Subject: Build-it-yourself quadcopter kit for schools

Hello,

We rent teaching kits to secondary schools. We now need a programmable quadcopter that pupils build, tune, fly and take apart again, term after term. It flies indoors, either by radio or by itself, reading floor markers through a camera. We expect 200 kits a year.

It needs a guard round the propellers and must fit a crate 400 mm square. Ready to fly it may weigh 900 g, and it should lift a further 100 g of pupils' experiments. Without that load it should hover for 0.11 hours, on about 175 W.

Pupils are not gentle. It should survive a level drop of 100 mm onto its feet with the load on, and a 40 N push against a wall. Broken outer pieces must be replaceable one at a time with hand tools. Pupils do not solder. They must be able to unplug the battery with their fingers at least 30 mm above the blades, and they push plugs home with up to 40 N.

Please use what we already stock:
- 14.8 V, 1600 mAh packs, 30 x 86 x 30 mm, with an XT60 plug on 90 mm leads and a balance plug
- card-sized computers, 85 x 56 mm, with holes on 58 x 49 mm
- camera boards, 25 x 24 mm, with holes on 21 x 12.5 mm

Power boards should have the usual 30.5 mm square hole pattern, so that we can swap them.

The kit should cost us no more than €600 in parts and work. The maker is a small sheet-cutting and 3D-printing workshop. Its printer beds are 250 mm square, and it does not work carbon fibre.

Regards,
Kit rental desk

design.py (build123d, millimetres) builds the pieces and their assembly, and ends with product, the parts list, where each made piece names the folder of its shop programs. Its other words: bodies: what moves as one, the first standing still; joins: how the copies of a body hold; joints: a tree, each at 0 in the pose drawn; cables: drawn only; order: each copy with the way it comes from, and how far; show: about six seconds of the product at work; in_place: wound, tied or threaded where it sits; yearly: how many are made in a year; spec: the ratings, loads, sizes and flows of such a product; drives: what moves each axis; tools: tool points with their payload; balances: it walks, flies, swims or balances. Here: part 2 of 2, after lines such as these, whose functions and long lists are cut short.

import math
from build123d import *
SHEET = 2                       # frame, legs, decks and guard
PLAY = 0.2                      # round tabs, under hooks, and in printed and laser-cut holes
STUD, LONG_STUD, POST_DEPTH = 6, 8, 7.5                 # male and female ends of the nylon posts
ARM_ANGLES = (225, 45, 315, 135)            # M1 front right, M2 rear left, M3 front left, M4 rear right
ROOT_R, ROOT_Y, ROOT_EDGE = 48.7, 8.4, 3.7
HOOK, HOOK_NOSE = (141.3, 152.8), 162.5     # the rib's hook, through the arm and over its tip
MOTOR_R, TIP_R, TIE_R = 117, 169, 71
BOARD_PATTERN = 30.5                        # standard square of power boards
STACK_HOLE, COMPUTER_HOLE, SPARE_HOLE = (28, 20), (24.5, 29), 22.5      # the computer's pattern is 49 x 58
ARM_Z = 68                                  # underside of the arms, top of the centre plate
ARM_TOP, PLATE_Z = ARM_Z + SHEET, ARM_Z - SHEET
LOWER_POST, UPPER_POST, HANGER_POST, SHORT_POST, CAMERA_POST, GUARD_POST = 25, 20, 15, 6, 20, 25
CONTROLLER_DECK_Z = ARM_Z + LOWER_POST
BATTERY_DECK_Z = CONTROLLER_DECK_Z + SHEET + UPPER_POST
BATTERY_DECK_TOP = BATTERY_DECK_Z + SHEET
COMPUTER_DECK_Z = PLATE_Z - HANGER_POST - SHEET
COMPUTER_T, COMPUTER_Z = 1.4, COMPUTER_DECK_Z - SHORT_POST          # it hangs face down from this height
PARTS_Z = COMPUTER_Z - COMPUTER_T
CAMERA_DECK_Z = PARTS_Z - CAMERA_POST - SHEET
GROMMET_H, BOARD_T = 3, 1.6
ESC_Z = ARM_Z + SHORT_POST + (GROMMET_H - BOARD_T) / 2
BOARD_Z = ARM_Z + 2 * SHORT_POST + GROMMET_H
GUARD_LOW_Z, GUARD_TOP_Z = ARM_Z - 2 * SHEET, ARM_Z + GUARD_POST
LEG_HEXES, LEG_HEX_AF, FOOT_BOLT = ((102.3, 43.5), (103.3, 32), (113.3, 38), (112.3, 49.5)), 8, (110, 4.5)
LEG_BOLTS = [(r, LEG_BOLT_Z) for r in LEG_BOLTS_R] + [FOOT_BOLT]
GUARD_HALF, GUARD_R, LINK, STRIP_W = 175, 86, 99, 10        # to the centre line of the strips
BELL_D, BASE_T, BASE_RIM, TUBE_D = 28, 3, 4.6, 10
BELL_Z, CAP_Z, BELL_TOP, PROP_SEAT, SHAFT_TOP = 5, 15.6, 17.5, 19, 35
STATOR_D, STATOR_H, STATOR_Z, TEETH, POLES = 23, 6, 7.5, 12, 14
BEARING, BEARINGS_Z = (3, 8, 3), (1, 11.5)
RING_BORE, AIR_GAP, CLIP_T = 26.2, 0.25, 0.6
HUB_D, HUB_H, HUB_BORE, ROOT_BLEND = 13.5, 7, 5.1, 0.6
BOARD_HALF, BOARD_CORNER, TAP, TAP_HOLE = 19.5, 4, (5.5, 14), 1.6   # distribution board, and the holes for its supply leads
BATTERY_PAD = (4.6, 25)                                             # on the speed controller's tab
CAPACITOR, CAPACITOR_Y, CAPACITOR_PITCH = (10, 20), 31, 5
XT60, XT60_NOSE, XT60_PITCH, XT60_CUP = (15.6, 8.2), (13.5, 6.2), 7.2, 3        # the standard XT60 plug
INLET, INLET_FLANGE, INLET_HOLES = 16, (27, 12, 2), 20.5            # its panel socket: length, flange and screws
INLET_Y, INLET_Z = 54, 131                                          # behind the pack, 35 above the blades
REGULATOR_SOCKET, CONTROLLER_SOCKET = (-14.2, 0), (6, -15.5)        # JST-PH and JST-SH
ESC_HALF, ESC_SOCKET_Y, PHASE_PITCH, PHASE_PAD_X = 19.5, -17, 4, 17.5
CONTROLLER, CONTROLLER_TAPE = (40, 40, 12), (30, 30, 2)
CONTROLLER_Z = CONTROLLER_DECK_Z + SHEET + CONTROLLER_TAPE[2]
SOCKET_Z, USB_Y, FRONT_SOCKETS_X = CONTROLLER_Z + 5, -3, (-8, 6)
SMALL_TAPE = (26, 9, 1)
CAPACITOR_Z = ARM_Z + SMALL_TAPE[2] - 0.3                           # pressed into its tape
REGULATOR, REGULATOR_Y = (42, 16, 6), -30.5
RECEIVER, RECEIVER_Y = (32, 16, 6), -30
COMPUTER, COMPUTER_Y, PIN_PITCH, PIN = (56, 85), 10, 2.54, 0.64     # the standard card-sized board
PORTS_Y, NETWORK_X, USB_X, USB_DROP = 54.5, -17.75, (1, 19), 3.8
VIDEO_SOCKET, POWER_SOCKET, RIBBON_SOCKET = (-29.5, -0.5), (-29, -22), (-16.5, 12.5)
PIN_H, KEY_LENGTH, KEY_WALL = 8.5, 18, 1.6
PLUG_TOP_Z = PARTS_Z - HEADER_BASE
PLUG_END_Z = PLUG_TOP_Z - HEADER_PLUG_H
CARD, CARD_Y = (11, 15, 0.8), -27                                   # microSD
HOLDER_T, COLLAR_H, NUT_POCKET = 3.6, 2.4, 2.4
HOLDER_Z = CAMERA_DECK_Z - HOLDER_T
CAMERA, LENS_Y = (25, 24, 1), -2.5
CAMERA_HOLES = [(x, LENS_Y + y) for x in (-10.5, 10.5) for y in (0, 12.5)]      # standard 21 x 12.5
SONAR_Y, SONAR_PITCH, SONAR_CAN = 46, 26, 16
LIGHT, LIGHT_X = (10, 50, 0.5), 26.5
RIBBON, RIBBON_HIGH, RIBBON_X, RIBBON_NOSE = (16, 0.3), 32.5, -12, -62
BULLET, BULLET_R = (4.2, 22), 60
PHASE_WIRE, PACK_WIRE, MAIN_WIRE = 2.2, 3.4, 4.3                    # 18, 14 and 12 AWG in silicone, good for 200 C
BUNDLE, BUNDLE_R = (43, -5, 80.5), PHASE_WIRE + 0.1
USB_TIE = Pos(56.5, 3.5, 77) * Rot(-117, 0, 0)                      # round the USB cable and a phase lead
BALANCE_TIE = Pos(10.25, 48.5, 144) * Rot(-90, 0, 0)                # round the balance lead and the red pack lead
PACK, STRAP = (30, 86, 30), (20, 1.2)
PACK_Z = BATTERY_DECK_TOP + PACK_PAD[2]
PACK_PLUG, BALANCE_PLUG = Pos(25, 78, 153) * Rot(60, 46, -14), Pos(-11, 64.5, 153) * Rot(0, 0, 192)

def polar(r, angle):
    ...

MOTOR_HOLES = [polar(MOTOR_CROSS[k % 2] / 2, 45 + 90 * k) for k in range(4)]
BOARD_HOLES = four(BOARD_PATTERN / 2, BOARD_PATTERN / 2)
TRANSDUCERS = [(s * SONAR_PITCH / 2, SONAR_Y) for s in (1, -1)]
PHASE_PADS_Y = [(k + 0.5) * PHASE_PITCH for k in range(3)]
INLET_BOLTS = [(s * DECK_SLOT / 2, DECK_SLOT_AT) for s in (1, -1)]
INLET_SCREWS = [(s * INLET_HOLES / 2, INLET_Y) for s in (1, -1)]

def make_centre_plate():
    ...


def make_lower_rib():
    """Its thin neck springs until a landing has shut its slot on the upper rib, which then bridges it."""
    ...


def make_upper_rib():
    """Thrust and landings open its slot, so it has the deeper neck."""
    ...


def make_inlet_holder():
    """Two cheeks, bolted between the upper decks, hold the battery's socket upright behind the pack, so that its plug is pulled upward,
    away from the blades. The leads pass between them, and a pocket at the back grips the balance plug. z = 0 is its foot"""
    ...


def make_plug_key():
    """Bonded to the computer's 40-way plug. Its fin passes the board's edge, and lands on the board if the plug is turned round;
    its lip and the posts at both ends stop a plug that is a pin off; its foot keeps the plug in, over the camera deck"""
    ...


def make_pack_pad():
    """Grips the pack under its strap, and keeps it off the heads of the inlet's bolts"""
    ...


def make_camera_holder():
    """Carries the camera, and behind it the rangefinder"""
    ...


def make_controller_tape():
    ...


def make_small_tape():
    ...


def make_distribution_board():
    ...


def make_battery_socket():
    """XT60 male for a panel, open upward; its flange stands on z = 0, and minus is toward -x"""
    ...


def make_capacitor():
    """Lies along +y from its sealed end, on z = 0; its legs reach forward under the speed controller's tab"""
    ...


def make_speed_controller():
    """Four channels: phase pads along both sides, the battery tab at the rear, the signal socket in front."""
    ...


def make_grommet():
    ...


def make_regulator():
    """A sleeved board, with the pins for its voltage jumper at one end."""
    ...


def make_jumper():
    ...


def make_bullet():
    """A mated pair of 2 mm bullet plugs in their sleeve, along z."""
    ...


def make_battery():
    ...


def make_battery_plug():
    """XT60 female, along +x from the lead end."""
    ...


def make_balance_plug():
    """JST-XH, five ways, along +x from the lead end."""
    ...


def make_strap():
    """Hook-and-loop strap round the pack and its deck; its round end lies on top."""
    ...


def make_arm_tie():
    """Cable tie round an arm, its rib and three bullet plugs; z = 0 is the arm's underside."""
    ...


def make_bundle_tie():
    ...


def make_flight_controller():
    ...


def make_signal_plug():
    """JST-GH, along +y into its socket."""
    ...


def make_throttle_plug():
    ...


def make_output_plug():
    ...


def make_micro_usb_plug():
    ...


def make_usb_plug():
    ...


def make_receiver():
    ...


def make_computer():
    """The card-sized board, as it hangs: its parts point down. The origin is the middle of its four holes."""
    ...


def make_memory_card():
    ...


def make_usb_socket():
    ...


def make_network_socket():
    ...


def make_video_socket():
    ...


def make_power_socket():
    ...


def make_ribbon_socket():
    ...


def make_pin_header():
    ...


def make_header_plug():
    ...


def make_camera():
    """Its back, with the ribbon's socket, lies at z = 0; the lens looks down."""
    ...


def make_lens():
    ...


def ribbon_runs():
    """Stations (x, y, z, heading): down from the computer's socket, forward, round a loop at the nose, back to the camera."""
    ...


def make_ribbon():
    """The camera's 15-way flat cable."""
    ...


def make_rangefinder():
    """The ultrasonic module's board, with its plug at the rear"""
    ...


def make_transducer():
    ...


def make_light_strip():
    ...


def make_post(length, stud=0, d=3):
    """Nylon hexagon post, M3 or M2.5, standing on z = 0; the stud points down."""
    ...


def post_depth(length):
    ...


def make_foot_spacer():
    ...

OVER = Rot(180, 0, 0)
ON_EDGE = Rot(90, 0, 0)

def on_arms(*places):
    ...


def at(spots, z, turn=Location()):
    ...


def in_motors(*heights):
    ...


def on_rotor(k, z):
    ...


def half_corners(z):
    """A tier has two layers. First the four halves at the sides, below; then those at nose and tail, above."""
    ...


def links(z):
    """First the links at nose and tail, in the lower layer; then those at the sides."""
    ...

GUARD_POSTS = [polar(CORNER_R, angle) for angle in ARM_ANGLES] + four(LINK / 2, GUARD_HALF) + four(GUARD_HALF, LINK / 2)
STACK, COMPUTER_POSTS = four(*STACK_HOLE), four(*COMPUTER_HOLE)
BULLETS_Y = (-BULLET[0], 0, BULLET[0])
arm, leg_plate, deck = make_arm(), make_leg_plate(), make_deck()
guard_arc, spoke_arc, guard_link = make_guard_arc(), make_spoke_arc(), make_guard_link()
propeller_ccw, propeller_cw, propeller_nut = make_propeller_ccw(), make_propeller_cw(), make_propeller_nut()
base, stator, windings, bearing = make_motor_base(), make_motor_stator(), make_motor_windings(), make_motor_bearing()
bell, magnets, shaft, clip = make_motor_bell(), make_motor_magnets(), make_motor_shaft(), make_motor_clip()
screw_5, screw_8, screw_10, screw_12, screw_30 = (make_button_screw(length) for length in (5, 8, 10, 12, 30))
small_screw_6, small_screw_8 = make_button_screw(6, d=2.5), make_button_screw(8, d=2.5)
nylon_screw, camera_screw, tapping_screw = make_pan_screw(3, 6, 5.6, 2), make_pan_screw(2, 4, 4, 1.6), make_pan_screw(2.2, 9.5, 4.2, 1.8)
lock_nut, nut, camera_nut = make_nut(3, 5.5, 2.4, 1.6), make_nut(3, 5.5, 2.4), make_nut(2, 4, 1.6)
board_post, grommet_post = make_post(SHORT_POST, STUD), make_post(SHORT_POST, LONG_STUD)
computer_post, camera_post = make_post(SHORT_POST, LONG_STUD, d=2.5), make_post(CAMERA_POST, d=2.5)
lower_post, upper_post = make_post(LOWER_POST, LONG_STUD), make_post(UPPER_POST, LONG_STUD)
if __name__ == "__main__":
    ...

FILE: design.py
    hanger_post, guard_post = make_post(HANGER_POST), make_post(GUARD_POST)
    grommet, bullet, arm_tie, bundle_tie, spacer = make_grommet(), make_bullet(), make_arm_tie(), make_bundle_tie(), make_foot_spacer()
    small_tape, usb_socket, signal_plug, light, transducer = make_small_tape(), make_usb_socket(), make_signal_plug(), make_light_strip(), make_transducer()
    assembly = Compound(children=[
        Pos(0, 0, PLATE_Z) * make_centre_plate(),  # Centre plate-1
        Rot(0, 0, 45) * Pos(0, SHEET / 2, ARM_Z) * ON_EDGE * make_upper_rib(),  # Upper rib-1
        Rot(0, 0, 135) * Pos(0, SHEET / 2, ARM_Z) * ON_EDGE * make_lower_rib(),  # Lower rib-1
        *[place * arm for place in on_arms(Pos(MOTOR_R, 0, ARM_Z))],  # Arm
        *[place * screw_10 for place in on_arms(*at([(ROOT_R, ROOT_Y), (ROOT_R, -ROOT_Y)], ARM_TOP))],  # Root screw
        *[place * lock_nut for place in on_arms(*at([(ROOT_R, ROOT_Y), (ROOT_R, -ROOT_Y)], PLATE_Z, OVER))],  # Root nut
        *[place * leg_plate for place in on_arms(*[Pos(MOTOR_R, y, 0) * ON_EDGE for y in (-0.5 * SHEET, 1.5 * SHEET)])],  # Leg plate
        *[place * spacer for place in on_arms(Pos(FOOT_BOLT[0], SHEET / 2, FOOT_BOLT[1]) * ON_EDGE)],  # Foot spacer
        *[place * screw_12 for place in on_arms(*[Pos(r, -1.5 * SHEET, z) * ON_EDGE for r, z in LEG_BOLTS])],  # Leg screw
        *[place * lock_nut for place in on_arms(*[Pos(r, 1.5 * SHEET, z) * Rot(-90, 0, 0) for r, z in LEG_BOLTS])],  # Leg nut
        *[place * base for place in in_motors(0)],  # Motor base
        *[place * stator for place in in_motors(STATOR_Z)],  # Motor stator
        *[place * windings for place in in_motors(STATOR_Z)],  # Motor windings
        *[place * bearing for place in in_motors(*BEARINGS_Z)],  # Motor bearing
        *[on_rotor(k, 0) * bell for k in range(4)],  # Motor bell
        *[on_rotor(k, STATOR_Z - 0.5) * magnets for k in range(4)],  # Motor magnets
        *[on_rotor(k, 0) * shaft for k in range(4)],  # Motor shaft
        *[on_rotor(k, BEARINGS_Z[0] - 0.05 - CLIP_T) * clip for k in range(4)],  # Motor clip
        *[place * screw_5 for place in on_arms(*at([(MOTOR_R + x, y) for x, y in MOTOR_HOLES], ARM_Z, OVER))],  # Motor screw
        *[on_rotor(k, PROP_SEAT) * propeller_ccw for k in (0, 1)],  # Propeller CCW
        *[on_rotor(k, PROP_SEAT) * propeller_cw for k in (2, 3)],  # Propeller CW
        *[on_rotor(k, PROP_SEAT + HUB_H) * propeller_nut for k in (0, 1)],  # Black nut
        *[on_rotor(k, PROP_SEAT + HUB_H) * propeller_nut for k in (2, 3)],  # Red nut
        *[place * board_post for place in at(BOARD_HOLES, ARM_Z)],  # Board post
        *[place * grommet_post for place in at(BOARD_HOLES, BOARD_Z - SHORT_POST)],  # Grommet post
        *[place * nut for place in at(BOARD_HOLES, PLATE_Z, OVER) + at(INLET_BOLTS, CONTROLLER_DECK_Z, OVER)],  # Nylon nut
        Pos(0, 0, ESC_Z) * make_speed_controller(),  # Speed controller-1
        Pos(0, ESC_SOCKET_Y - 1.5, ESC_Z + BOARD_T + 0.6) * make_throttle_plug(),  # Throttle plug-1
        *[place * grommet for place in at(BOARD_HOLES, ARM_Z + SHORT_POST)],  # Grommet
        Pos(0, CAPACITOR_Y, CAPACITOR_Z) * make_capacitor(),  # Capacitor-1
        Pos(0, 0, BOARD_Z) * make_distribution_board(),  # Distribution board-1
        Pos(0, 0, CONTROLLER_DECK_Z + SHEET) * make_inlet_holder(),  # Inlet holder-1
        *[place * screw_30 for place in at(INLET_BOLTS, BATTERY_DECK_TOP)],  # Inlet bolt
        Pos(0, INLET_Y, INLET_Z) * make_battery_socket(),  # Battery socket-1
        *[place * tapping_screw for place in at(INLET_SCREWS, INLET_Z + INLET_FLANGE[2])],  # Inlet screw
        *[place * nylon_screw for place in at(BOARD_HOLES, BOARD_Z + BOARD_T)],  # Nylon screw
        Pos(0, REGULATOR_Y, ARM_Z) * small_tape,  # Small tape-1
        Pos(0, REGULATOR_Y, ARM_Z + SMALL_TAPE[2]) * make_regulator(),  # Regulator-1
        Pos(-REGULATOR[0] / 2 - 6, REGULATOR_Y - 2 - PIN_PITCH / 2, ARM_Z + SMALL_TAPE[2] + 3 + PIN / 2) * make_jumper(),  # Jumper-1
        *[place * lower_post for place in at(STACK, ARM_Z)],  # Lower post
        *[place * upper_post for place in at(STACK, CONTROLLER_DECK_Z + SHEET)],  # Upper post
        *[place * hanger_post for place in at(STACK, PLATE_Z - HANGER_POST)],  # Hanger post
        *[Pos(0, 0, z) * deck for z in (CONTROLLER_DECK_Z, BATTERY_DECK_Z, COMPUTER_DECK_Z, CAMERA_DECK_Z)],  # Deck
        *[place * screw_8 for place in at(STACK, BATTERY_DECK_TOP) + at(STACK, COMPUTER_DECK_Z, OVER)],  # Deck screw
        *[place * small_screw_6 for place in at(COMPUTER_POSTS, COMPUTER_DECK_Z + SHEET)],  # Short post screw
        *[place * small_screw_8 for place in at(COMPUTER_POSTS, CAMERA_DECK_Z, OVER)],  # Long post screw
        Pos(0, 0, CONTROLLER_DECK_Z + SHEET) * make_controller_tape(),  # Controller tape-1
        Pos(0, 0, CONTROLLER_Z) * make_flight_controller(),  # Flight controller-1
        *[Pos(x, -CONTROLLER[1] / 2, SOCKET_Z) * signal_plug for x in FRONT_SOCKETS_X],  # Signal plug
        Pos(0, CONTROLLER[1] / 2 + 2.5, SOCKET_Z) * make_output_plug(),  # Output plug-1
        Pos(CONTROLLER[0] / 2, USB_Y, SOCKET_Z) * make_micro_usb_plug(),  # Micro USB plug-1
        Pos(0, RECEIVER_Y, COMPUTER_DECK_Z + SHEET) * small_tape,  # Small tape-2
        Pos(0, CAPACITOR_Y + SMALL_TAPE[1] / 2, ARM_Z) * small_tape,  # Small tape-3
        Pos(0, RECEIVER_Y, COMPUTER_DECK_Z + SHEET + SMALL_TAPE[2]) * make_receiver(),  # Receiver-1
        *[place * computer_post for place in at(COMPUTER_POSTS, COMPUTER_Z)],  # Computer post
        Pos(0, 0, COMPUTER_Z) * make_computer(),  # Computer-1
        Pos(0, CARD_Y, COMPUTER_Z + 0.2) * make_memory_card(),  # Memory card-1
        *[Pos(x, PORTS_Y, PARTS_Z) * usb_socket for x in USB_X],  # USB socket
        Pos(NETWORK_X, PORTS_Y, PARTS_Z) * make_network_socket(),  # Network socket-1
        Pos(*VIDEO_SOCKET, PARTS_Z) * Rot(0, 0, 90) * make_video_socket(),  # Video socket-1
        Pos(*POWER_SOCKET, PARTS_Z) * Rot(0, 0, 90) * make_power_socket(),  # Power socket-1
        Pos(*RIBBON_SOCKET, PARTS_Z) * make_ribbon_socket(),  # Ribbon socket-1
        Pos(COMPUTER_HOLE[0], 0, PARTS_Z) * make_pin_header(),  # Pin header-1
        Pos(COMPUTER_HOLE[0], 0, PLUG_TOP_Z) * make_header_plug(),  # Header plug-1
        Pos(COMPUTER_HOLE[0], KEY_LENGTH / 2, PLUG_END_Z) * ON_EDGE * make_plug_key(),  # Plug key-1
        Pos(USB_X[1], PORTS_Y, PARTS_Z - USB_DROP) * Rot(0, 0, 90) * make_usb_plug(),  # USB plug-1
        *[place * camera_post for place in at(COMPUTER_POSTS, CAMERA_DECK_Z + SHEET)],  # Camera post
        Pos(0, 0, HOLDER_Z) * make_camera_holder(),  # Camera holder-1
        *[place * screw_12 for place in at(BOARD_HOLES, CAMERA_DECK_Z + SHEET)],  # Holder screw
        *[place * lock_nut for place in at(BOARD_HOLES, HOLDER_Z, OVER)],  # Holder nut
        Pos(0, 0, HOLDER_Z) * make_camera(),  # Camera-1
        Pos(0, LENS_Y, HOLDER_Z - CAMERA[2]) * make_lens(),  # Lens-1
        *[place * camera_screw for place in at(CAMERA_HOLES, HOLDER_Z - CAMERA[2], OVER)],  # Camera screw
        *[place * camera_nut for place in at(CAMERA_HOLES, CAMERA_DECK_Z - NUT_POCKET)],  # Camera nut
        Location() * make_ribbon(),  # Ribbon-1
        Pos(0, SONAR_Y, CAMERA_DECK_Z + COLLAR_H) * make_rangefinder(),  # Rangefinder-1
        *[place * transducer for place in at(TRANSDUCERS, CAMERA_DECK_Z + COLLAR_H)],  # Transducer
        *[Pos(x, 0, CAMERA_DECK_Z) * light for x in (LIGHT_X, -LIGHT_X)],  # LED strip
        *[place * spoke_arc for place in half_corners(GUARD_LOW_Z)],  # Spoke arc
        *[place * guard_arc for place in half_corners(GUARD_TOP_Z)],  # Guard arc
        *[place * guard_link for place in links(GUARD_LOW_Z) + links(GUARD_TOP_Z)],  # Guard link
        *[place * guard_post for place in at(GUARD_POSTS, ARM_Z)],  # Guard post
        *[place * screw_10 for place in at(GUARD_POSTS, GUARD_LOW_Z, OVER) + at(GUARD_POSTS, GUARD_TOP_Z + 2 * SHEET)],  # Guard screw
        *[place * screw_12 for place in on_arms(Pos(TIP_R, 0, ARM_TOP))],  # Tip screw
        *[place * lock_nut for place in on_arms(Pos(TIP_R, 0, GUARD_LOW_Z) * OVER)],  # Tip nut
        *[place * bullet for place in on_arms(*[Pos(BULLET_R, y, ARM_TOP + BULLET[0] / 2) * Rot(0, 90, 0) for y in BULLETS_Y])],  # Bullet plug
        *[place * arm_tie for place in on_arms(Pos(TIE_R, 0, ARM_Z))],  # Arm tie
        *[Pos(s * BUNDLE[0], *BUNDLE[1:]) * Rot(0, 90, 0) * bundle_tie for s in (1, -1)],  # Bundle tie
        USB_TIE * bundle_tie,  # Bundle tie-3
        BALANCE_TIE * bundle_tie,  # Bundle tie-4
        Pos(0, 0, BATTERY_DECK_TOP) * make_pack_pad(),  # Pack pad-1
        Pos(0, 0, PACK_Z) * make_battery(),  # Battery-1
        PACK_PLUG * make_battery_plug(),  # Battery plug-1
        BALANCE_PLUG * make_balance_plug(),  # Balance plug-1
        Pos(0, 0, BATTERY_DECK_TOP) * make_strap(),  # Strap-1
    ])


# ---------------------------------------------------------------- cables

WIRE = {"red": "#d8283c", "grey": "#6f7076"}


def leads(d, colours, *corners, step=(0, 0, 0)):
    """Wires side by side, a step apart, each sweeping through the corners of one route."""
    out = []
    for k, colour in enumerate(colours):
        route = [Vector(c) + Vector(step) * (k - (len(colours) - 1) / 2) for c in corners]
        legs = list(zip(route, route[1:]))
        stops = [(route[0], legs[0])] + [((a + b) / 2, (a, b)) for a, b in legs[1:-1]] + [(route[-1], legs[-1])]
        out.append({"d": d, "finish": f"{WIRE.get(colour, colour)} plastic", "through": [
            ["frame", [round(v, 2) for v in p], [round(v, 3) for v in (b - a).normalized()]] for p, (a, b) in stops]})
    return out


def on(place, x, y, z):
    return tuple((place * Pos(x, y, z)).position)


def header_pin(number, z):
    """The last two corners of a lead that comes in at height z and rises into the 40-way plug. Even pins lie at the board's edge."""
    x, y = COMPUTER_HOLE[0] + (0.5 - number % 2) * PIN_PITCH, ((number - 1) // 2 - 9.5) * PIN_PITCH
    return (x, y, z), (x, y, PLUG_END_Z)


def rangefinder_leads():
    """3.3 V, trigger, echo and ground, round the camera deck's corner to pins 1, 11, 12 and 30"""
    out, z = [], 23.3
    for k, (colour, pin, *way_in) in enumerate((("red", 1, (40, -15.5, 23), (23, -15.5, 23)), ("yellow", 11, (39, -13.5, 23)),
                                                ("green", 12, (38, -11.5, z)), ("black", 30, (38, 11.5, z)))):
        x, lane = (k - 1.5) * PIN_PITCH, (1.5 - k) * 1.2
        out += leads(0.9, [colour], (x, SONAR_Y + 16, z), (x, 70 + lane, z), (36 + lane, 70 + lane, 22), (43 + lane, 20, 24),
                     *way_in, *header_pin(pin, 23))
    return out


def throttle_leads():
    """Ground to the lowest row of the flight controller's outputs, four signals to the top row; the middle row stays empty"""
    out = []
    for k, (colour, column, row) in enumerate((("black", 0, -1), ("white", 0, 1), ("yellow", 1, 1), ("orange", 2, 1), ("green", 3, 1))):
        lane, x, z = k - 2, (column - 2.5) * PIN_PITCH, SOCKET_Z + row * PIN_PITCH
        out += leads(0.8, [colour], (lane, ESC_SOCKET_Y - 3.5, 77.8), (lane, -27, 77.8), (lane - 2, -27, 90.5), (lane, 10, 90.5),
                     (lane, 42 + row, 90.5), (x, 42 + row, z), (x, 32.5, z))
    return out


def phase_leads():
    """Black from each motor to its bullet plugs; red from there, through the tie at the side, to the speed controller."""
    out, z, pad_z = [], ARM_TOP + BULLET[0] / 2, ESC_Z + BOARD_T + PHASE_WIRE / 2
    for angle in ARM_ANGLES:
        arm, (sx, sy) = Rot(0, 0, angle), [math.copysign(1, v) for v in polar(1, angle)]
        for k, y in enumerate(BULLETS_Y):
            y *= sx * sy
            close = y * PHASE_WIRE / BULLET[0]
            out += leads(PHASE_WIRE, ["black"], on(arm, MOTOR_R - 11, close, z), on(arm, MOTOR_R - 20, close, z),
                         on(arm, MOTOR_R - 27, y, z), on(arm, BULLET_R + BULLET[1], y, z))
            dy, dz = polar(BUNDLE_R, 60 * k - 60)
            tie_y, tie_z = BUNDLE[1] + sy * dy, BUNDLE[2] + dz
            out += leads(PHASE_WIRE, ["red"], on(arm, BULLET_R, y, z), on(arm, BULLET_R - 11, y, z + 1 + k / 2),
                         (sx * (55 - 3 * k), sy * 21 - 3, tie_z), (sx * (55 - k), tie_y, tie_z), (sx * (BUNDLE[0] - 7), tie_y, tie_z),
                         (sx * 27, sy * PHASE_PADS_Y[k], pad_z), (sx * PHASE_PAD_X, sy * PHASE_PADS_Y[k], pad_z))
    return out


def ribbon_lead():
    """The ribbon's first conductor, along its edge."""
    stations = [run[0] for run in ribbon_runs()] + [ribbon_runs()[-1][-1]]
    stations.insert(5, ribbon_runs()[4][6])
    return {"d": RIBBON[1], "finish": "grey plastic", "through": [
        ["frame", [x + (RIBBON[0] + RIBBON[1]) / 2, y, z], [0, *polar(1, heading)]] for x, y, z, heading in stations]}


REGULATOR_Z = ARM_Z + SMALL_TAPE[2] + 2
RECEIVER_FRONT, RECEIVER_Z = RECEIVER_Y - RECEIVER[1] / 2, COMPUTER_DECK_Z + SHEET + SMALL_TAPE[2] + 3
REAR, BOARD_TOP = PACK[1] / 2 + 2, BOARD_Z + BOARD_T
CUPS_Z, PADS_Z = INLET_Z + INLET_FLANGE[2] + 0.5 - INLET - XT60_CUP, ESC_Z + BOARD_T + MAIN_WIRE / 2
POLARITY = (("red", 1), ("black", -1))

# 14.8 V, 12 A in hover, 116 A for seconds: 4S pack > XT60 plug > socket > two 12 AWG leads > the speed controller's tab, with 680 uF
#   across it; 40 A a channel, limited to 29 > three 18 AWG phase leads with bullet plugs > each motor. The motors have no brakes or encoders.
#   Plugged in, it is gripped 38 mm above the blades and pulls straight up. The pack's leads are 90 mm long: a way from the pack
#   by a blade's tip to the plug is 104 mm. In flight the balance plug sits in its pocket on the inlet holder.
#   This path still needs its fuse. The pack has no cut-off, since that would drop the craft: the flight controller lands it at 14 V.
# 14.8 V, 1.6 A: socket > two 18 AWG leads > distribution board, which has two branches, so that a fault in the first leaves the craft flying:
#   2 A fuse > regulator > 5 V, 3 A > header pins 4 and 6 of the computer > camera by its ribbon; pin 2 > LED strips; pin 1, 3.3 V > rangefinder.
#   1 A fuse > the board's own converter > 5 V, 1 A > flight controller, with the pack's voltage sense > receiver.
# Signals: receiver > flight controller > four throttle lines and ground > speed controller; flight controller > USB > computer;
#   the computer's pins 11 and 12 > rangefinder, with ground on pin 30; pin 40 > LED strips, with ground on pin 39.
CABLES = [
    *phase_leads(),
    ribbon_lead(),
    *leads(PACK_WIRE, ["red"], (12, REAR, 144.5), (11.5, 63, 141), (2, 78, 133), (-7, 85, 146), (1, 79, 161),
           on(PACK_PLUG, -12, -XT60_PITCH / 2, 0), on(PACK_PLUG, -XT60_CUP, -XT60_PITCH / 2, 0)),
    *leads(PACK_WIRE, ["black"], (13, REAR, 140.5), (20, 53, 137), (12, 79, 134), (-2, 85, 144), (1, 80, 160),
           on(PACK_PLUG, -12, XT60_PITCH / 2, 0), on(PACK_PLUG, -XT60_CUP, XT60_PITCH / 2, 0)),
    *leads(1.2, ["black", "black", "black", "black", "red"], (9.3, REAR, 144), (9.3, 46.5, 144), (9.3, 50.5, 144), (6, 62, 150),
           on(BALANCE_PLUG, -13, 0, 0), on(BALANCE_PLUG, 0, 0, 0), step=(0, 0, -1.2)),
    *[lead for colour, side in POLARITY for lead in leads(
        MAIN_WIRE, [colour], (side * XT60_PITCH / 2, INLET_Y + 1, CUPS_Z), (side * XT60_PITCH / 2, INLET_Y + 1, 84), (side * BATTERY_PAD[0], BATTERY_PAD[1], PADS_Z))],
    *[lead for colour, side in POLARITY for lead in leads(
        PHASE_WIRE, [colour], (side * XT60_PITCH / 2, INLET_Y - 2.3, CUPS_Z), (side * TAP[0], INLET_Y - 3, 91), (side * TAP[0], 27, 91.4),
        (side * TAP[0], TAP[1], 91.4), (side * TAP[0], TAP[1], BOARD_TOP))],
    *[lead for colour, side in POLARITY for lead in leads(
        1.3, [colour], (REGULATOR_SOCKET[0] - 4, side, BOARD_TOP + 2.5), (-39 - side, side, BOARD_TOP + 3.5), (-46 - side, -22, 82),
        (-34, -28 - 0.7 * side, 74), (-REGULATOR[0] / 2, -26.5 - 0.7 * side, REGULATOR_Z))],
    *[lead for colour, pin, dy in (("red", 4, -0.75), ("black", 6, 0.75)) for lead in leads(
        1.3, [colour], (REGULATOR[0] / 2, dy - 31, REGULATOR_Z), (28, dy - 31, 73), (24, dy - 42, 77), (17, dy - 49, 66), (28, dy - 40, 46),
        (31, dy - 46, 20), (43, dy - 38, 25 + 2 * dy), (38, 2 * dy - 20.3, 22.5), *header_pin(pin, 22.5))],
    *leads(0.9, ["red", "black", "green"], (6, CONTROLLER_SOCKET[1] - 3, BOARD_TOP + 1.2), (6, -39, BOARD_TOP + 1.2), (6, -39, SOCKET_Z),
           (6, -22, SOCKET_Z), step=(-1, 0, 0)),
    *leads(0.9, ["black", "red", "white"], (-11, RECEIVER_FRONT, RECEIVER_Z), (-11, -44, RECEIVER_Z), (-10, -43, 70), (-8, -38, 88),
           (-8, -38, SOCKET_Z), (-8, -22, SOCKET_Z), step=(1.1, 0, 0)),
    *throttle_leads(),
    *leads(3, ["grey"], (41.5, USB_Y, SOCKET_Z), (60, USB_Y, SOCKET_Z), (54.5, 8, 60), (44, 19, 47), (49, 38, 47), (60, 58, 47), (60, 103, 38),
           (USB_X[1], 104, PARTS_Z - USB_DROP), (USB_X[1], PORTS_Y + 24.5, PARTS_Z - USB_DROP)),
    *leads(1.1, ["black"], (-3, RECEIVER_FRONT, RECEIVER_Z), (-3, -44, 54), (-1, -54, 42), (-12, -64, 35)),
    *leads(0.6, ["white"], (-12, -64, 35), (-22, -72, 29), (-32, -77, 19), (-34, -76, 13)),
    *leads(1.1, ["black"], (-7, RECEIVER_FRONT, RECEIVER_Z), (-7, -43, 54), (-8, -47, 47)),
    *rangefinder_leads(),
    *[lead for colour, pin, y, z in (("red", 2, -22, 24), ("black", 39, 21.4, 23), ("green", 40, 22.6, 24)) for lead in leads(
        0.9, [colour], *header_pin(pin, z)[::-1], (39, 1.1 * y, 24), (39, y, 15), (LIGHT_X + 2, y, CAMERA_DECK_Z - 1))],
    *leads(0.9, ["red", "green", "black"], (LIGHT_X - 2, -23, CAMERA_DECK_Z - 1), (15, -23.5, 14.5), (-15, -23.5, 14.5),
           (2 - LIGHT_X, -23, CAMERA_DECK_Z - 1), step=(0, 1.1, 0)),
]


# ---------------------------------------------------------------- product

def copies(piece, last, first=1):
    return [f"{piece}-{k}" for k in range(first, last + 1)]


def thread(start, end, male=False, d=3, pitch=0.5, at=(0, 0)):
    return {"male": male, "d": d, "pitch": pitch, "from": [*at, start], "to": [*at, end]}


def made(folder, material, finish):
    return {"folder": folder, "material": material, "finish": finish}


def bought(name, finish, material, grams, **more):
    return {"bought": name, "finish": finish, "material": material, "grams": grams, **more}


def nylon_post(length, stud=0, d=3):
    depth, size = post_depth(length), {"d": d, "pitch": {3: 0.5, 2.5: 0.45}[d]}
    ends = f"male-female, stud {stud}" if stud else "female-female"
    return bought(f"nylon hexagon post M{d}x{length}, {ends}", "#ece6d6 plastic", "PA6", round((0.024 * length + 0.008 * stud) * d / 3, 2),
                  threads=[thread(length, length - depth, **size), thread(0, -stud, male=True, **size) if stud else thread(0, depth, **size)])


def put(*names, way=(0, 0, 1), travel=30):
    return {"put": list(names), "from": list(way), "travel": travel}


def beside_arm(k, side):
    return (*polar(side, ARM_ANGLES[k] + 90), 0)


def hook_on(k):
    """An arm goes over its rib's hook at a slant, and swings down onto the tab."""
    out = polar(14, ARM_ANGLES[k])
    return {"put": [f"Arm-{k + 1}"], "turn": {"at": [*polar(HOOK[1] + PLAY, ARM_ANGLES[k]), ARM_Z], "axis": beside_arm(k, 1), "angle": 36},
            "path": [[*out, 0], [0, 0, 40]]}


def leg_steps(k):
    bolts, heads, nuts = (3 * k + 3, 3 * k + 1), beside_arm(k, -1), beside_arm(k, 1)
    return [put(f"Leg plate-{2 * k + 1}", way=heads), put(*copies("Leg screw", *bolts), way=heads, travel=15),
            put(f"Foot spacer-{k + 1}", way=nuts, travel=15), put(f"Leg plate-{2 * k + 2}", way=nuts),
            put(*copies("Leg nut", *bolts), way=nuts, travel=15)]


BELOW = (0, 0, -1)
MOTOR = "brushless outrunner motor 2306, 2300 rpm/V, 14.8 V 430 W, M5 right-hand shaft"
PROPELLER = "three-blade propeller 5 x 4.3 inch, bore 5, balanced"
ESC = "four-in-one brushless speed controller 40 A, 3-6S, with current limit and grommets"
COMPUTER_UNIT = "single-board computer Raspberry Pi 3 B+, 5 V 2.5 A, with memory card"
BATTERY = "lithium polymer battery pack 4S 14.8 V 1600 mAh 75C, with XT60 plug on 90 mm leads and balance plug"
REGULATOR_UNIT = "step-down regulator UBEC 5 V 3 A"
CAMERA_UNIT, SONAR_UNIT = "camera module 5 MP, 3.3 V 0.8 W", "ultrasonic rangefinder HC-SR04P, 3.3 V 0.05 W"
CARBON, BLUE, PINK, TURQUOISE = "#17181b plastic", "#12a5ec plastic", "#f81cb4 plastic", "#19e0d2 plastic"
STATORS = [[f"Motor base-{k}", f"Motor stator-{k}", f"Motor windings-{k}", *copies("Motor bearing", 2 * k, 2 * k - 1)] for k in range(1, 5)]
BELLS = [[f"Motor {part}-{k}" for part in ("bell", "magnets", "shaft", "clip")] for k in range(1, 5)]

PROPELLERS, PROPELLER_NUTS = copies("Propeller CCW", 2) + copies("Propeller CW", 2), copies("Black nut", 2) + copies("Red nut", 2)
COMPUTER_PARTS = ["Computer-1", "Memory card-1", *copies("USB socket", 2), "Network socket-1", "Video socket-1", "Power socket-1", "Ribbon socket-1", "Pin header-1"]
AXES = [f"M{k}" for k in range(1, 5)]
HANDS = (1, 1, -1, -1)


def spin(turns):
    return {axis: 360 * hand * n for axis, hand, n in zip(AXES, HANDS, turns)}


product = {
    "name": "Programmable quadcopter kit with guard",
    "yearly": 200,
    "pieces": {
        "Upper rib": made("upper_rib", "aluminium 7075-T6", CARBON),
        "Lower rib": made("lower_rib", "aluminium 7075-T6", CARBON),
        "Centre plate": made("centre_plate", "phenolic laminate", CARBON),
        "Arm": made("arm", "phenolic laminate", CARBON),
        "Leg plate": made("leg_plate", "phenolic laminate", "#453e35 plastic"),
        "Deck": made("deck", "PC", "clear"),
        "Camera holder": made("camera_holder", "PETG", "black plastic"),
        "Inlet holder": made("inlet_holder", "PETG", "black plastic"),
        "Plug key": made("plug_key", "PETG", "black plastic"),
        "Spoke arc": made("spoke_arc", "PETG", BLUE),
        "Guard arc": made("guard_arc", "PETG", BLUE),
        "Guard link": made("guard_link", "PETG", PINK),
        "Distribution board": made("distribution_board", "FR4", "black plastic"),
        "Controller tape": made("controller_tape", "foam", "dark grey plastic"),
        "Small tape": made("small_tape", "foam", "dark grey plastic"),
        "Pack pad": made("pack_pad", "rubber EPDM", "black rubber"),
        "Propeller CCW": bought(f"{PROPELLER}, anticlockwise", TURQUOISE, "PC", 4.4),
        "Propeller CW": bought(f"{PROPELLER}, clockwise", TURQUOISE, "PC", 4.4),
        "Motor base": bought(MOTOR, "#7a1220 paint", "aluminium 6061-T6", 4, threads=[thread(0, BASE_T, at=hole) for hole in MOTOR_HOLES]),
        "Motor stator": bought(MOTOR, "steel", "electrical steel M270-35A", 9),
        "Motor windings": bought(MOTOR, "copper", "copper", 5.5),
        "Motor bearing": bought(MOTOR, "steel", "bearing steel 100Cr6", 0.6),
        "Motor bell": bought(MOTOR, "#131315 paint", "aluminium 7075-T6", 6),
        "Motor magnets": bought(MOTOR, "chrome", "sintered steel", 4),
        "Motor shaft": bought(MOTOR, "steel", "stainless steel 420", 2.8, threads=[thread(SHAFT_TOP, PROP_SEAT + 4, male=True, d=5, pitch=0.8)]),
        "Motor clip": bought(MOTOR, "blackened steel", "spring steel", 0.1),
        # All four motors are alike, with right-hand threads: a nut's insert drags with 0.3 N m or more, against 0.115 of the motor.
        # Black nuts mark the anticlockwise rotors, red ones the clockwise.
        "Black nut": bought("flange lock nut M5, right-hand, black", "#131315 paint", "aluminium 7075-T6", 0.7, threads=[thread(0, 7, d=5, pitch=0.8)]),
        "Red nut": bought("flange lock nut M5, right-hand, red", "#7a1220 paint", "aluminium 7075-T6", 0.7, threads=[thread(0, 7, d=5, pitch=0.8)]),
        "Speed controller": bought(ESC, "black plastic", "FR4", 13),
        "Grommet": bought(ESC, "#1a86c8 rubber", "silicone", 0.1),
        "Capacitor": bought("electrolytic capacitor 680 uF 35 V, low ESR, 10 x 20, sleeved legs", "black plastic", "aluminium 1050-H14", 2.6),
        "Battery socket": bought("XT60 male panel connector 60 A, 120 A in bursts", "#f0a020 plastic", "PA6", 5),
        "Regulator": bought(REGULATOR_UNIT, "#16261f plastic", "FR4", 9),
        "Jumper": bought(REGULATOR_UNIT, "#2f6fd0 plastic", "PA6", 0.1),
        "Flight controller": bought("flight controller Pixracer in its case, 5 V 1 W, with gyroscope, accelerometer, compass and barometer", "#202124 plastic", "ABS", 22),
        "Receiver": bought("radio receiver 2.4 GHz, 5 V 0.2 W", "black plastic", "ABS", 5),
        "Computer": bought(COMPUTER_UNIT, "#1d6b3a plastic", "FR4", 24),
        "Memory card": bought(COMPUTER_UNIT, "black plastic", "ABS", 0.3),
        "USB socket": bought(COMPUTER_UNIT, "steel", "steel DC01", 4.5),
        "Network socket": bought(COMPUTER_UNIT, "steel", "steel DC01", 5),
        "Video socket": bought(COMPUTER_UNIT, "steel", "steel DC01", 1.5),
        "Power socket": bought(COMPUTER_UNIT, "steel", "steel DC01", 0.3),
        "Ribbon socket": bought(COMPUTER_UNIT, "white plastic", "PA6", 0.5),
        "Pin header": bought(COMPUTER_UNIT, "black plastic", "PA6", 2.5),
        "Camera": bought(CAMERA_UNIT, "#1d6b3a plastic", "FR4", 2.5),
        "Lens": bought(CAMERA_UNIT, "black plastic", "PC", 0.5),
        "Ribbon": bought("flat flexible cable, 15 ways, 16 mm", "#dcdad6 plastic", "PET", 1.2, flexible=True),
        "Rangefinder": bought(SONAR_UNIT, "#1c4f9c plastic", "FR4", 4.5),
        "Transducer": bought(SONAR_UNIT, "aluminium", "aluminium 1050-H14", 2),
        "LED strip": bought("self-adhesive LED strip WS2812B, 3 LEDs, 5 V 0.9 W", "white plastic", "PET", 0.8),
        "Battery": bought(BATTERY, "#1b2730 plastic", "PVC", 172),
        "Battery plug": bought(BATTERY, "#f0a020 plastic", "PA6", 4),
        "Balance plug": bought(BATTERY, "white plastic", "PA6", 0.5),
        "Strap": bought("hook-and-loop battery strap 20 x 250", "#15171c fabric", "fabric", 4),
        "Bullet plug": bought("2 mm bullet connector pair, sleeved, 15 A, 30 A in bursts", "black rubber", "brass C360", 0.7),
        "Signal plug": bought("JST-GH cable plug", "white plastic", "PA6", 0.2),
        "Throttle plug": bought("JST-SH cable plug", "white plastic", "PA6", 0.1),
        "Output plug": bought("servo cable plug, 3 x 6 ways", "black plastic", "PA6", 1),
        "Header plug": bought("header cable plug, 2 x 20 ways", "black plastic", "PA6", 2.5),
        "Micro USB plug": bought("micro-USB B cable plug", "#a9abb2 plastic", "PVC", 2),
        "USB plug": bought("USB A cable plug", "#a9abb2 plastic", "PVC", 4),
        "Arm tie": bought("cable tie 2.5 x 100", "white plastic", "PA6", 0.2),
        "Bundle tie": bought("cable tie 2.5 x 60", "white plastic", "PA6", 0.1),
        "Board post": nylon_post(SHORT_POST, STUD),
        "Grommet post": nylon_post(SHORT_POST, LONG_STUD),      # its stud stops on the floor of the post below, and so sets the grommet's squeeze
        "Computer post": nylon_post(SHORT_POST, LONG_STUD, d=2.5),
        "Lower post": nylon_post(LOWER_POST, LONG_STUD),
        "Upper post": nylon_post(UPPER_POST, LONG_STUD),
        "Hanger post": nylon_post(HANGER_POST),
        "Camera post": nylon_post(CAMERA_POST, d=2.5),
        "Guard post": nylon_post(GUARD_POST),
        "Foot spacer": bought("nylon spacer 3.2 x 6 x 2", "black plastic", "PA6", 0.05),
        "Nylon screw": bought("nylon pan head screw M3x6", "white plastic", "PA6", 0.1, threads=[thread(0, -6, male=True)]),
        # The inlet's bolts are nylon, since their heads lie under the pack.
        "Inlet bolt": bought("nylon button head screw M3x30", "black plastic", "PA6", 0.3, threads=[thread(0, -30, male=True)]),
        "Nylon nut": bought("nylon nut M3", "white plastic", "PA6", 0.05, threads=[thread(0, 2.4)]),
        "Motor screw": {"bought": "ISO7380 M3x5", "finish": "zinc steel"},
        "Short post screw": {"bought": "ISO7380 M2.5x6", "finish": "zinc steel"},
        "Long post screw": {"bought": "ISO7380 M2.5x8", "finish": "zinc steel"},
        "Deck screw": {"bought": "ISO7380 M3x8", "finish": "zinc steel"},
        # Every screw stands 2 mm out of its lock nut.
        **{name: {"bought": "ISO7380 M3x10", "finish": "zinc steel"} for name in ("Root screw", "Guard screw")},
        **{name: {"bought": "ISO7380 M3x12", "finish": "zinc steel"} for name in ("Leg screw", "Tip screw", "Holder screw")},
        **{name: {"bought": "ISO10511 M3"} for name in ("Root nut", "Leg nut", "Tip nut", "Holder nut")},
        "Inlet screw": {"bought": "TAPPING 2.2x9.5"},
        "Camera screw": {"bought": "ISO7045 M2x4"},
        "Camera nut": {"bought": "ISO4032 M2"},
    },
    "bodies": {"frame": ["Centre plate-1"], **{f"rotor {k + 1}": [*BELLS[k], PROPELLERS[k], PROPELLER_NUTS[k]] for k in range(4)}},
    "joints": [{"name": AXES[k], "type": "hinge", "on": "frame", "moves": f"rotor {k + 1}", "at": [*polar(MOTOR_R, ARM_ANGLES[k]), ARM_TOP + STATOR_Z],
                "axis": [0, 0, 1]} for k in range(4)],
    "drives": [{"joint": AXES[k], "by": [f"Motor stator-{k + 1}", f"Motor magnets-{k + 1}"], "rated": 0.06, "peak": 0.115, "speed": 132000} for k in range(4)],
    "tools": [{"on": "Deck-2", "at": [0, 0, PACK_Z + PACK[2] + 10], "payload_kg": 0.1}],
    "balances": True,
    "joins": [
        ["Controller tape-1", "Deck-1", "glue"], ["Controller tape-1", "Flight controller-1", "glue"],
        ["Small tape-1", "Centre plate-1", "glue"], ["Small tape-1", "Regulator-1", "glue"],
        ["Small tape-2", "Deck-3", "glue"], ["Small tape-2", "Receiver-1", "glue"],
        ["Small tape-3", "Centre plate-1", "glue"], ["Small tape-3", "Capacitor-1", "glue"], ["Capacitor-1", "Speed controller-1", "solder"],
        ["Pack pad-1", "Deck-2", "glue"], ["Plug key-1", "Header plug-1", "glue"], ["Lens-1", "Camera-1", "glue"],
        *[join for can in copies("Transducer", 2) for join in ([can, "Rangefinder-1", "solder"], [can, "Camera holder-1", "glue"])],
        *[[strip, "Deck-4", "glue"] for strip in copies("LED strip", 2)],
        *[join for bell, magnets, shaft, _ in BELLS for join in ([shaft, bell, "press"], [magnets, bell, "glue"])],
        ["Throttle plug-1", "Speed controller-1", "press"],
        *[[plug, "Flight controller-1", "press"] for plug in (*copies("Signal plug", 2), "Output plug-1", "Micro USB plug-1")],
        ["Header plug-1", "Pin header-1", "press"], ["USB plug-1", "USB socket-2", "press"],
        ["Ribbon-1", "Ribbon socket-1", "press"], ["Ribbon-1", "Camera-1", "press"], ["Memory card-1", "Computer-1", "press"],
        *[[socket, "Computer-1", "solder"] for socket in COMPUTER_PARTS[2:]],
        # A tie draws the two outer bullet plugs together, and they squeeze the middle one.
        *[[f"Arm tie-{k + 1}", held, "tie"] for k in range(4) for held in (f"Arm-{k + 1}", f"Bullet plug-{3 * k + 1}", f"Bullet plug-{3 * k + 3}")],
        ["Strap-1", "Deck-2", "tie"], ["Strap-1", "Battery-1", "tie"],
    ],
    "cables": CABLES,
    "order": [
        {"put": ["Centre plate-1"]},
        put(*copies("Board post", 4)), put(*copies("Nylon nut", 4), way=BELOW),
        put("Upper rib-1", way=BELOW), put("Lower rib-1", way=BELOW),
        *[hook_on(k) for k in range(4)],
        put(*copies("Root screw", 8)), put(*copies("Root nut", 8), way=BELOW),
        *[put(*STATORS[k], *BELLS[k]) for k in range(4)], put(*copies("Motor screw", 16), way=BELOW),
        # The maker solders the capacitor, and the leads that link socket, speed controller and distribution board; the pupil solders nothing.
        {"group": "drive", "steps": [{"put": ["Speed controller-1", *copies("Grommet", 4)]}, put("Capacitor-1", way=BELOW)]},
        put("Small tape-3"), put("@drive"), put("Throttle plug-1", way=(0, -1, 0), travel=10), put(*copies("Grommet post", 4)),
        put("Distribution board-1"), put(*copies("Nylon screw", 4)),
        put("Small tape-1"), put("Regulator-1", "Jumper-1"),
        put(*copies("Lower post", 4)), put(*copies("Hanger post", 4), way=BELOW),
        put("Deck-1"), put("Controller tape-1"), put("Flight controller-1"), put(*copies("Upper post", 4)),
        put(*copies("Signal plug", 2), way=(0, -1, 0)), put("Output plug-1", way=(0, 1, 0)), put("Micro USB plug-1", way=(1, 0, 0)),
        put("Inlet holder-1"), put("Battery socket-1"), put(*copies("Inlet screw", 2)),
        put("Deck-2"), put(*copies("Deck screw", 4)), put(*copies("Inlet bolt", 2), travel=40),
        {"put": copies("Nylon nut", 6, 5), "path": [[0, 0, -7], [0, 40, 0]]}, put("Pack pad-1"),
        *[step for k in range(4) for step in leg_steps(k)],
        {"group": "computer deck", "steps": [{"put": ["Deck-3"]}, put(*copies("Computer post", 4), way=BELOW), put(*copies("Short post screw", 4)),
                                             put("Small tape-2"), put("Receiver-1")]},
        put("@computer deck", way=BELOW, travel=70), put(*copies("Deck screw", 8, 5), way=BELOW),
        put(*COMPUTER_PARTS, way=BELOW, travel=50), put(*copies("Camera post", 4), way=BELOW, travel=45),
        {"group": "harness", "steps": [{"put": ["Plug key-1"]}, put("Header plug-1")]},
        put("@harness", way=BELOW), put("USB plug-1", way=(0, 1, 0)),
        # The ribbon is latched into the loose camera first. Its loop lets the camera deck lie beside the craft while the other end is latched.
        {"group": "holder", "steps": [{"put": ["Camera holder-1"]}, put(*copies("Camera nut", 4))]},
        {"group": "camera deck", "steps": [
            {"put": ["Camera-1", "Lens-1"]}, put("Ribbon-1", way=(0, -1, 0), travel=10),
            {"put": ["@holder"], "path": [[0, 0, 3], [60, 0, 0]]}, put(*copies("Camera screw", 4), way=BELOW),
            put("Rangefinder-1", *copies("Transducer", 2)), {"put": ["Deck-4"], "path": [[0, 0, 1], [70, 0, 0]]},
            put(*copies("Holder screw", 4)), put(*copies("Holder nut", 4), way=BELOW), put(*copies("LED strip", 2), way=BELOW)]},
        put("@camera deck", way=BELOW), put(*copies("Long post screw", 4), way=BELOW),
        put(*copies("Spoke arc", 8, 5), way=BELOW), put(*copies("Spoke arc", 4), way=BELOW),
        put(*copies("Tip screw", 4)), put(*copies("Tip nut", 4), way=BELOW),
        put(*copies("Guard link", 2), way=BELOW), put(*copies("Guard link", 4, 3)),
        put(*copies("Guard screw", 12), way=BELOW), put(*copies("Guard post", 12)),
        put(*copies("Guard arc", 4)), put(*copies("Guard link", 6, 5)), put(*copies("Guard arc", 8, 5)), put(*copies("Guard link", 8, 7)),
        put(*copies("Guard screw", 24, 13)),
        *[put(*copies("Bullet plug", 12)[k::3]) for k in range(3)],
        {"put": copies("Arm tie", 4) + copies("Bundle tie", 3), "in_place": "tied"},
        put(*PROPELLERS), put(*PROPELLER_NUTS),
        # The balance lead's tie stays on the pack when it is changed.
        put("Battery-1", "Battery plug-1", "Balance plug-1"), {"put": ["Bundle tie-4"], "in_place": "tied"},
        {"put": ["Strap-1"], "in_place": "threaded"},
    ],
    "show": [
        {"light": True, "seconds": 0.5},
        {"move": spin((1, 1, 1, 1)), "seconds": 1.2},
        {"move": spin((5, 5, 5, 5)), "seconds": 1.5, "steady": True},
        {"move": spin((7, 9, 7, 9)), "seconds": 1.2, "steady": True},
        {"move": spin((11, 13, 9, 11)), "seconds": 1.2, "steady": True},
        {"move": spin((12, 14, 10, 12)), "seconds": 1},
    ],
    "spec": {"grams": 720, "size": [2 * GUARD_HALF + STRIP_W, 2 * GUARD_HALF + STRIP_W, None], "mates": [["Distribution board-1", f"holes {BOARD_PATTERN}"]],
             "volts": 14.8, "watts": 175, "run_hours": 0.11,
             "loads": [{"on": f"Motor base-{k}", "newtons": 9, "way": [0, 0, 1]} for k in range(1, 5)]
             + [{"on": "Battery socket-1", "newtons": 40, "way": [0, 0, -1]}]},
}
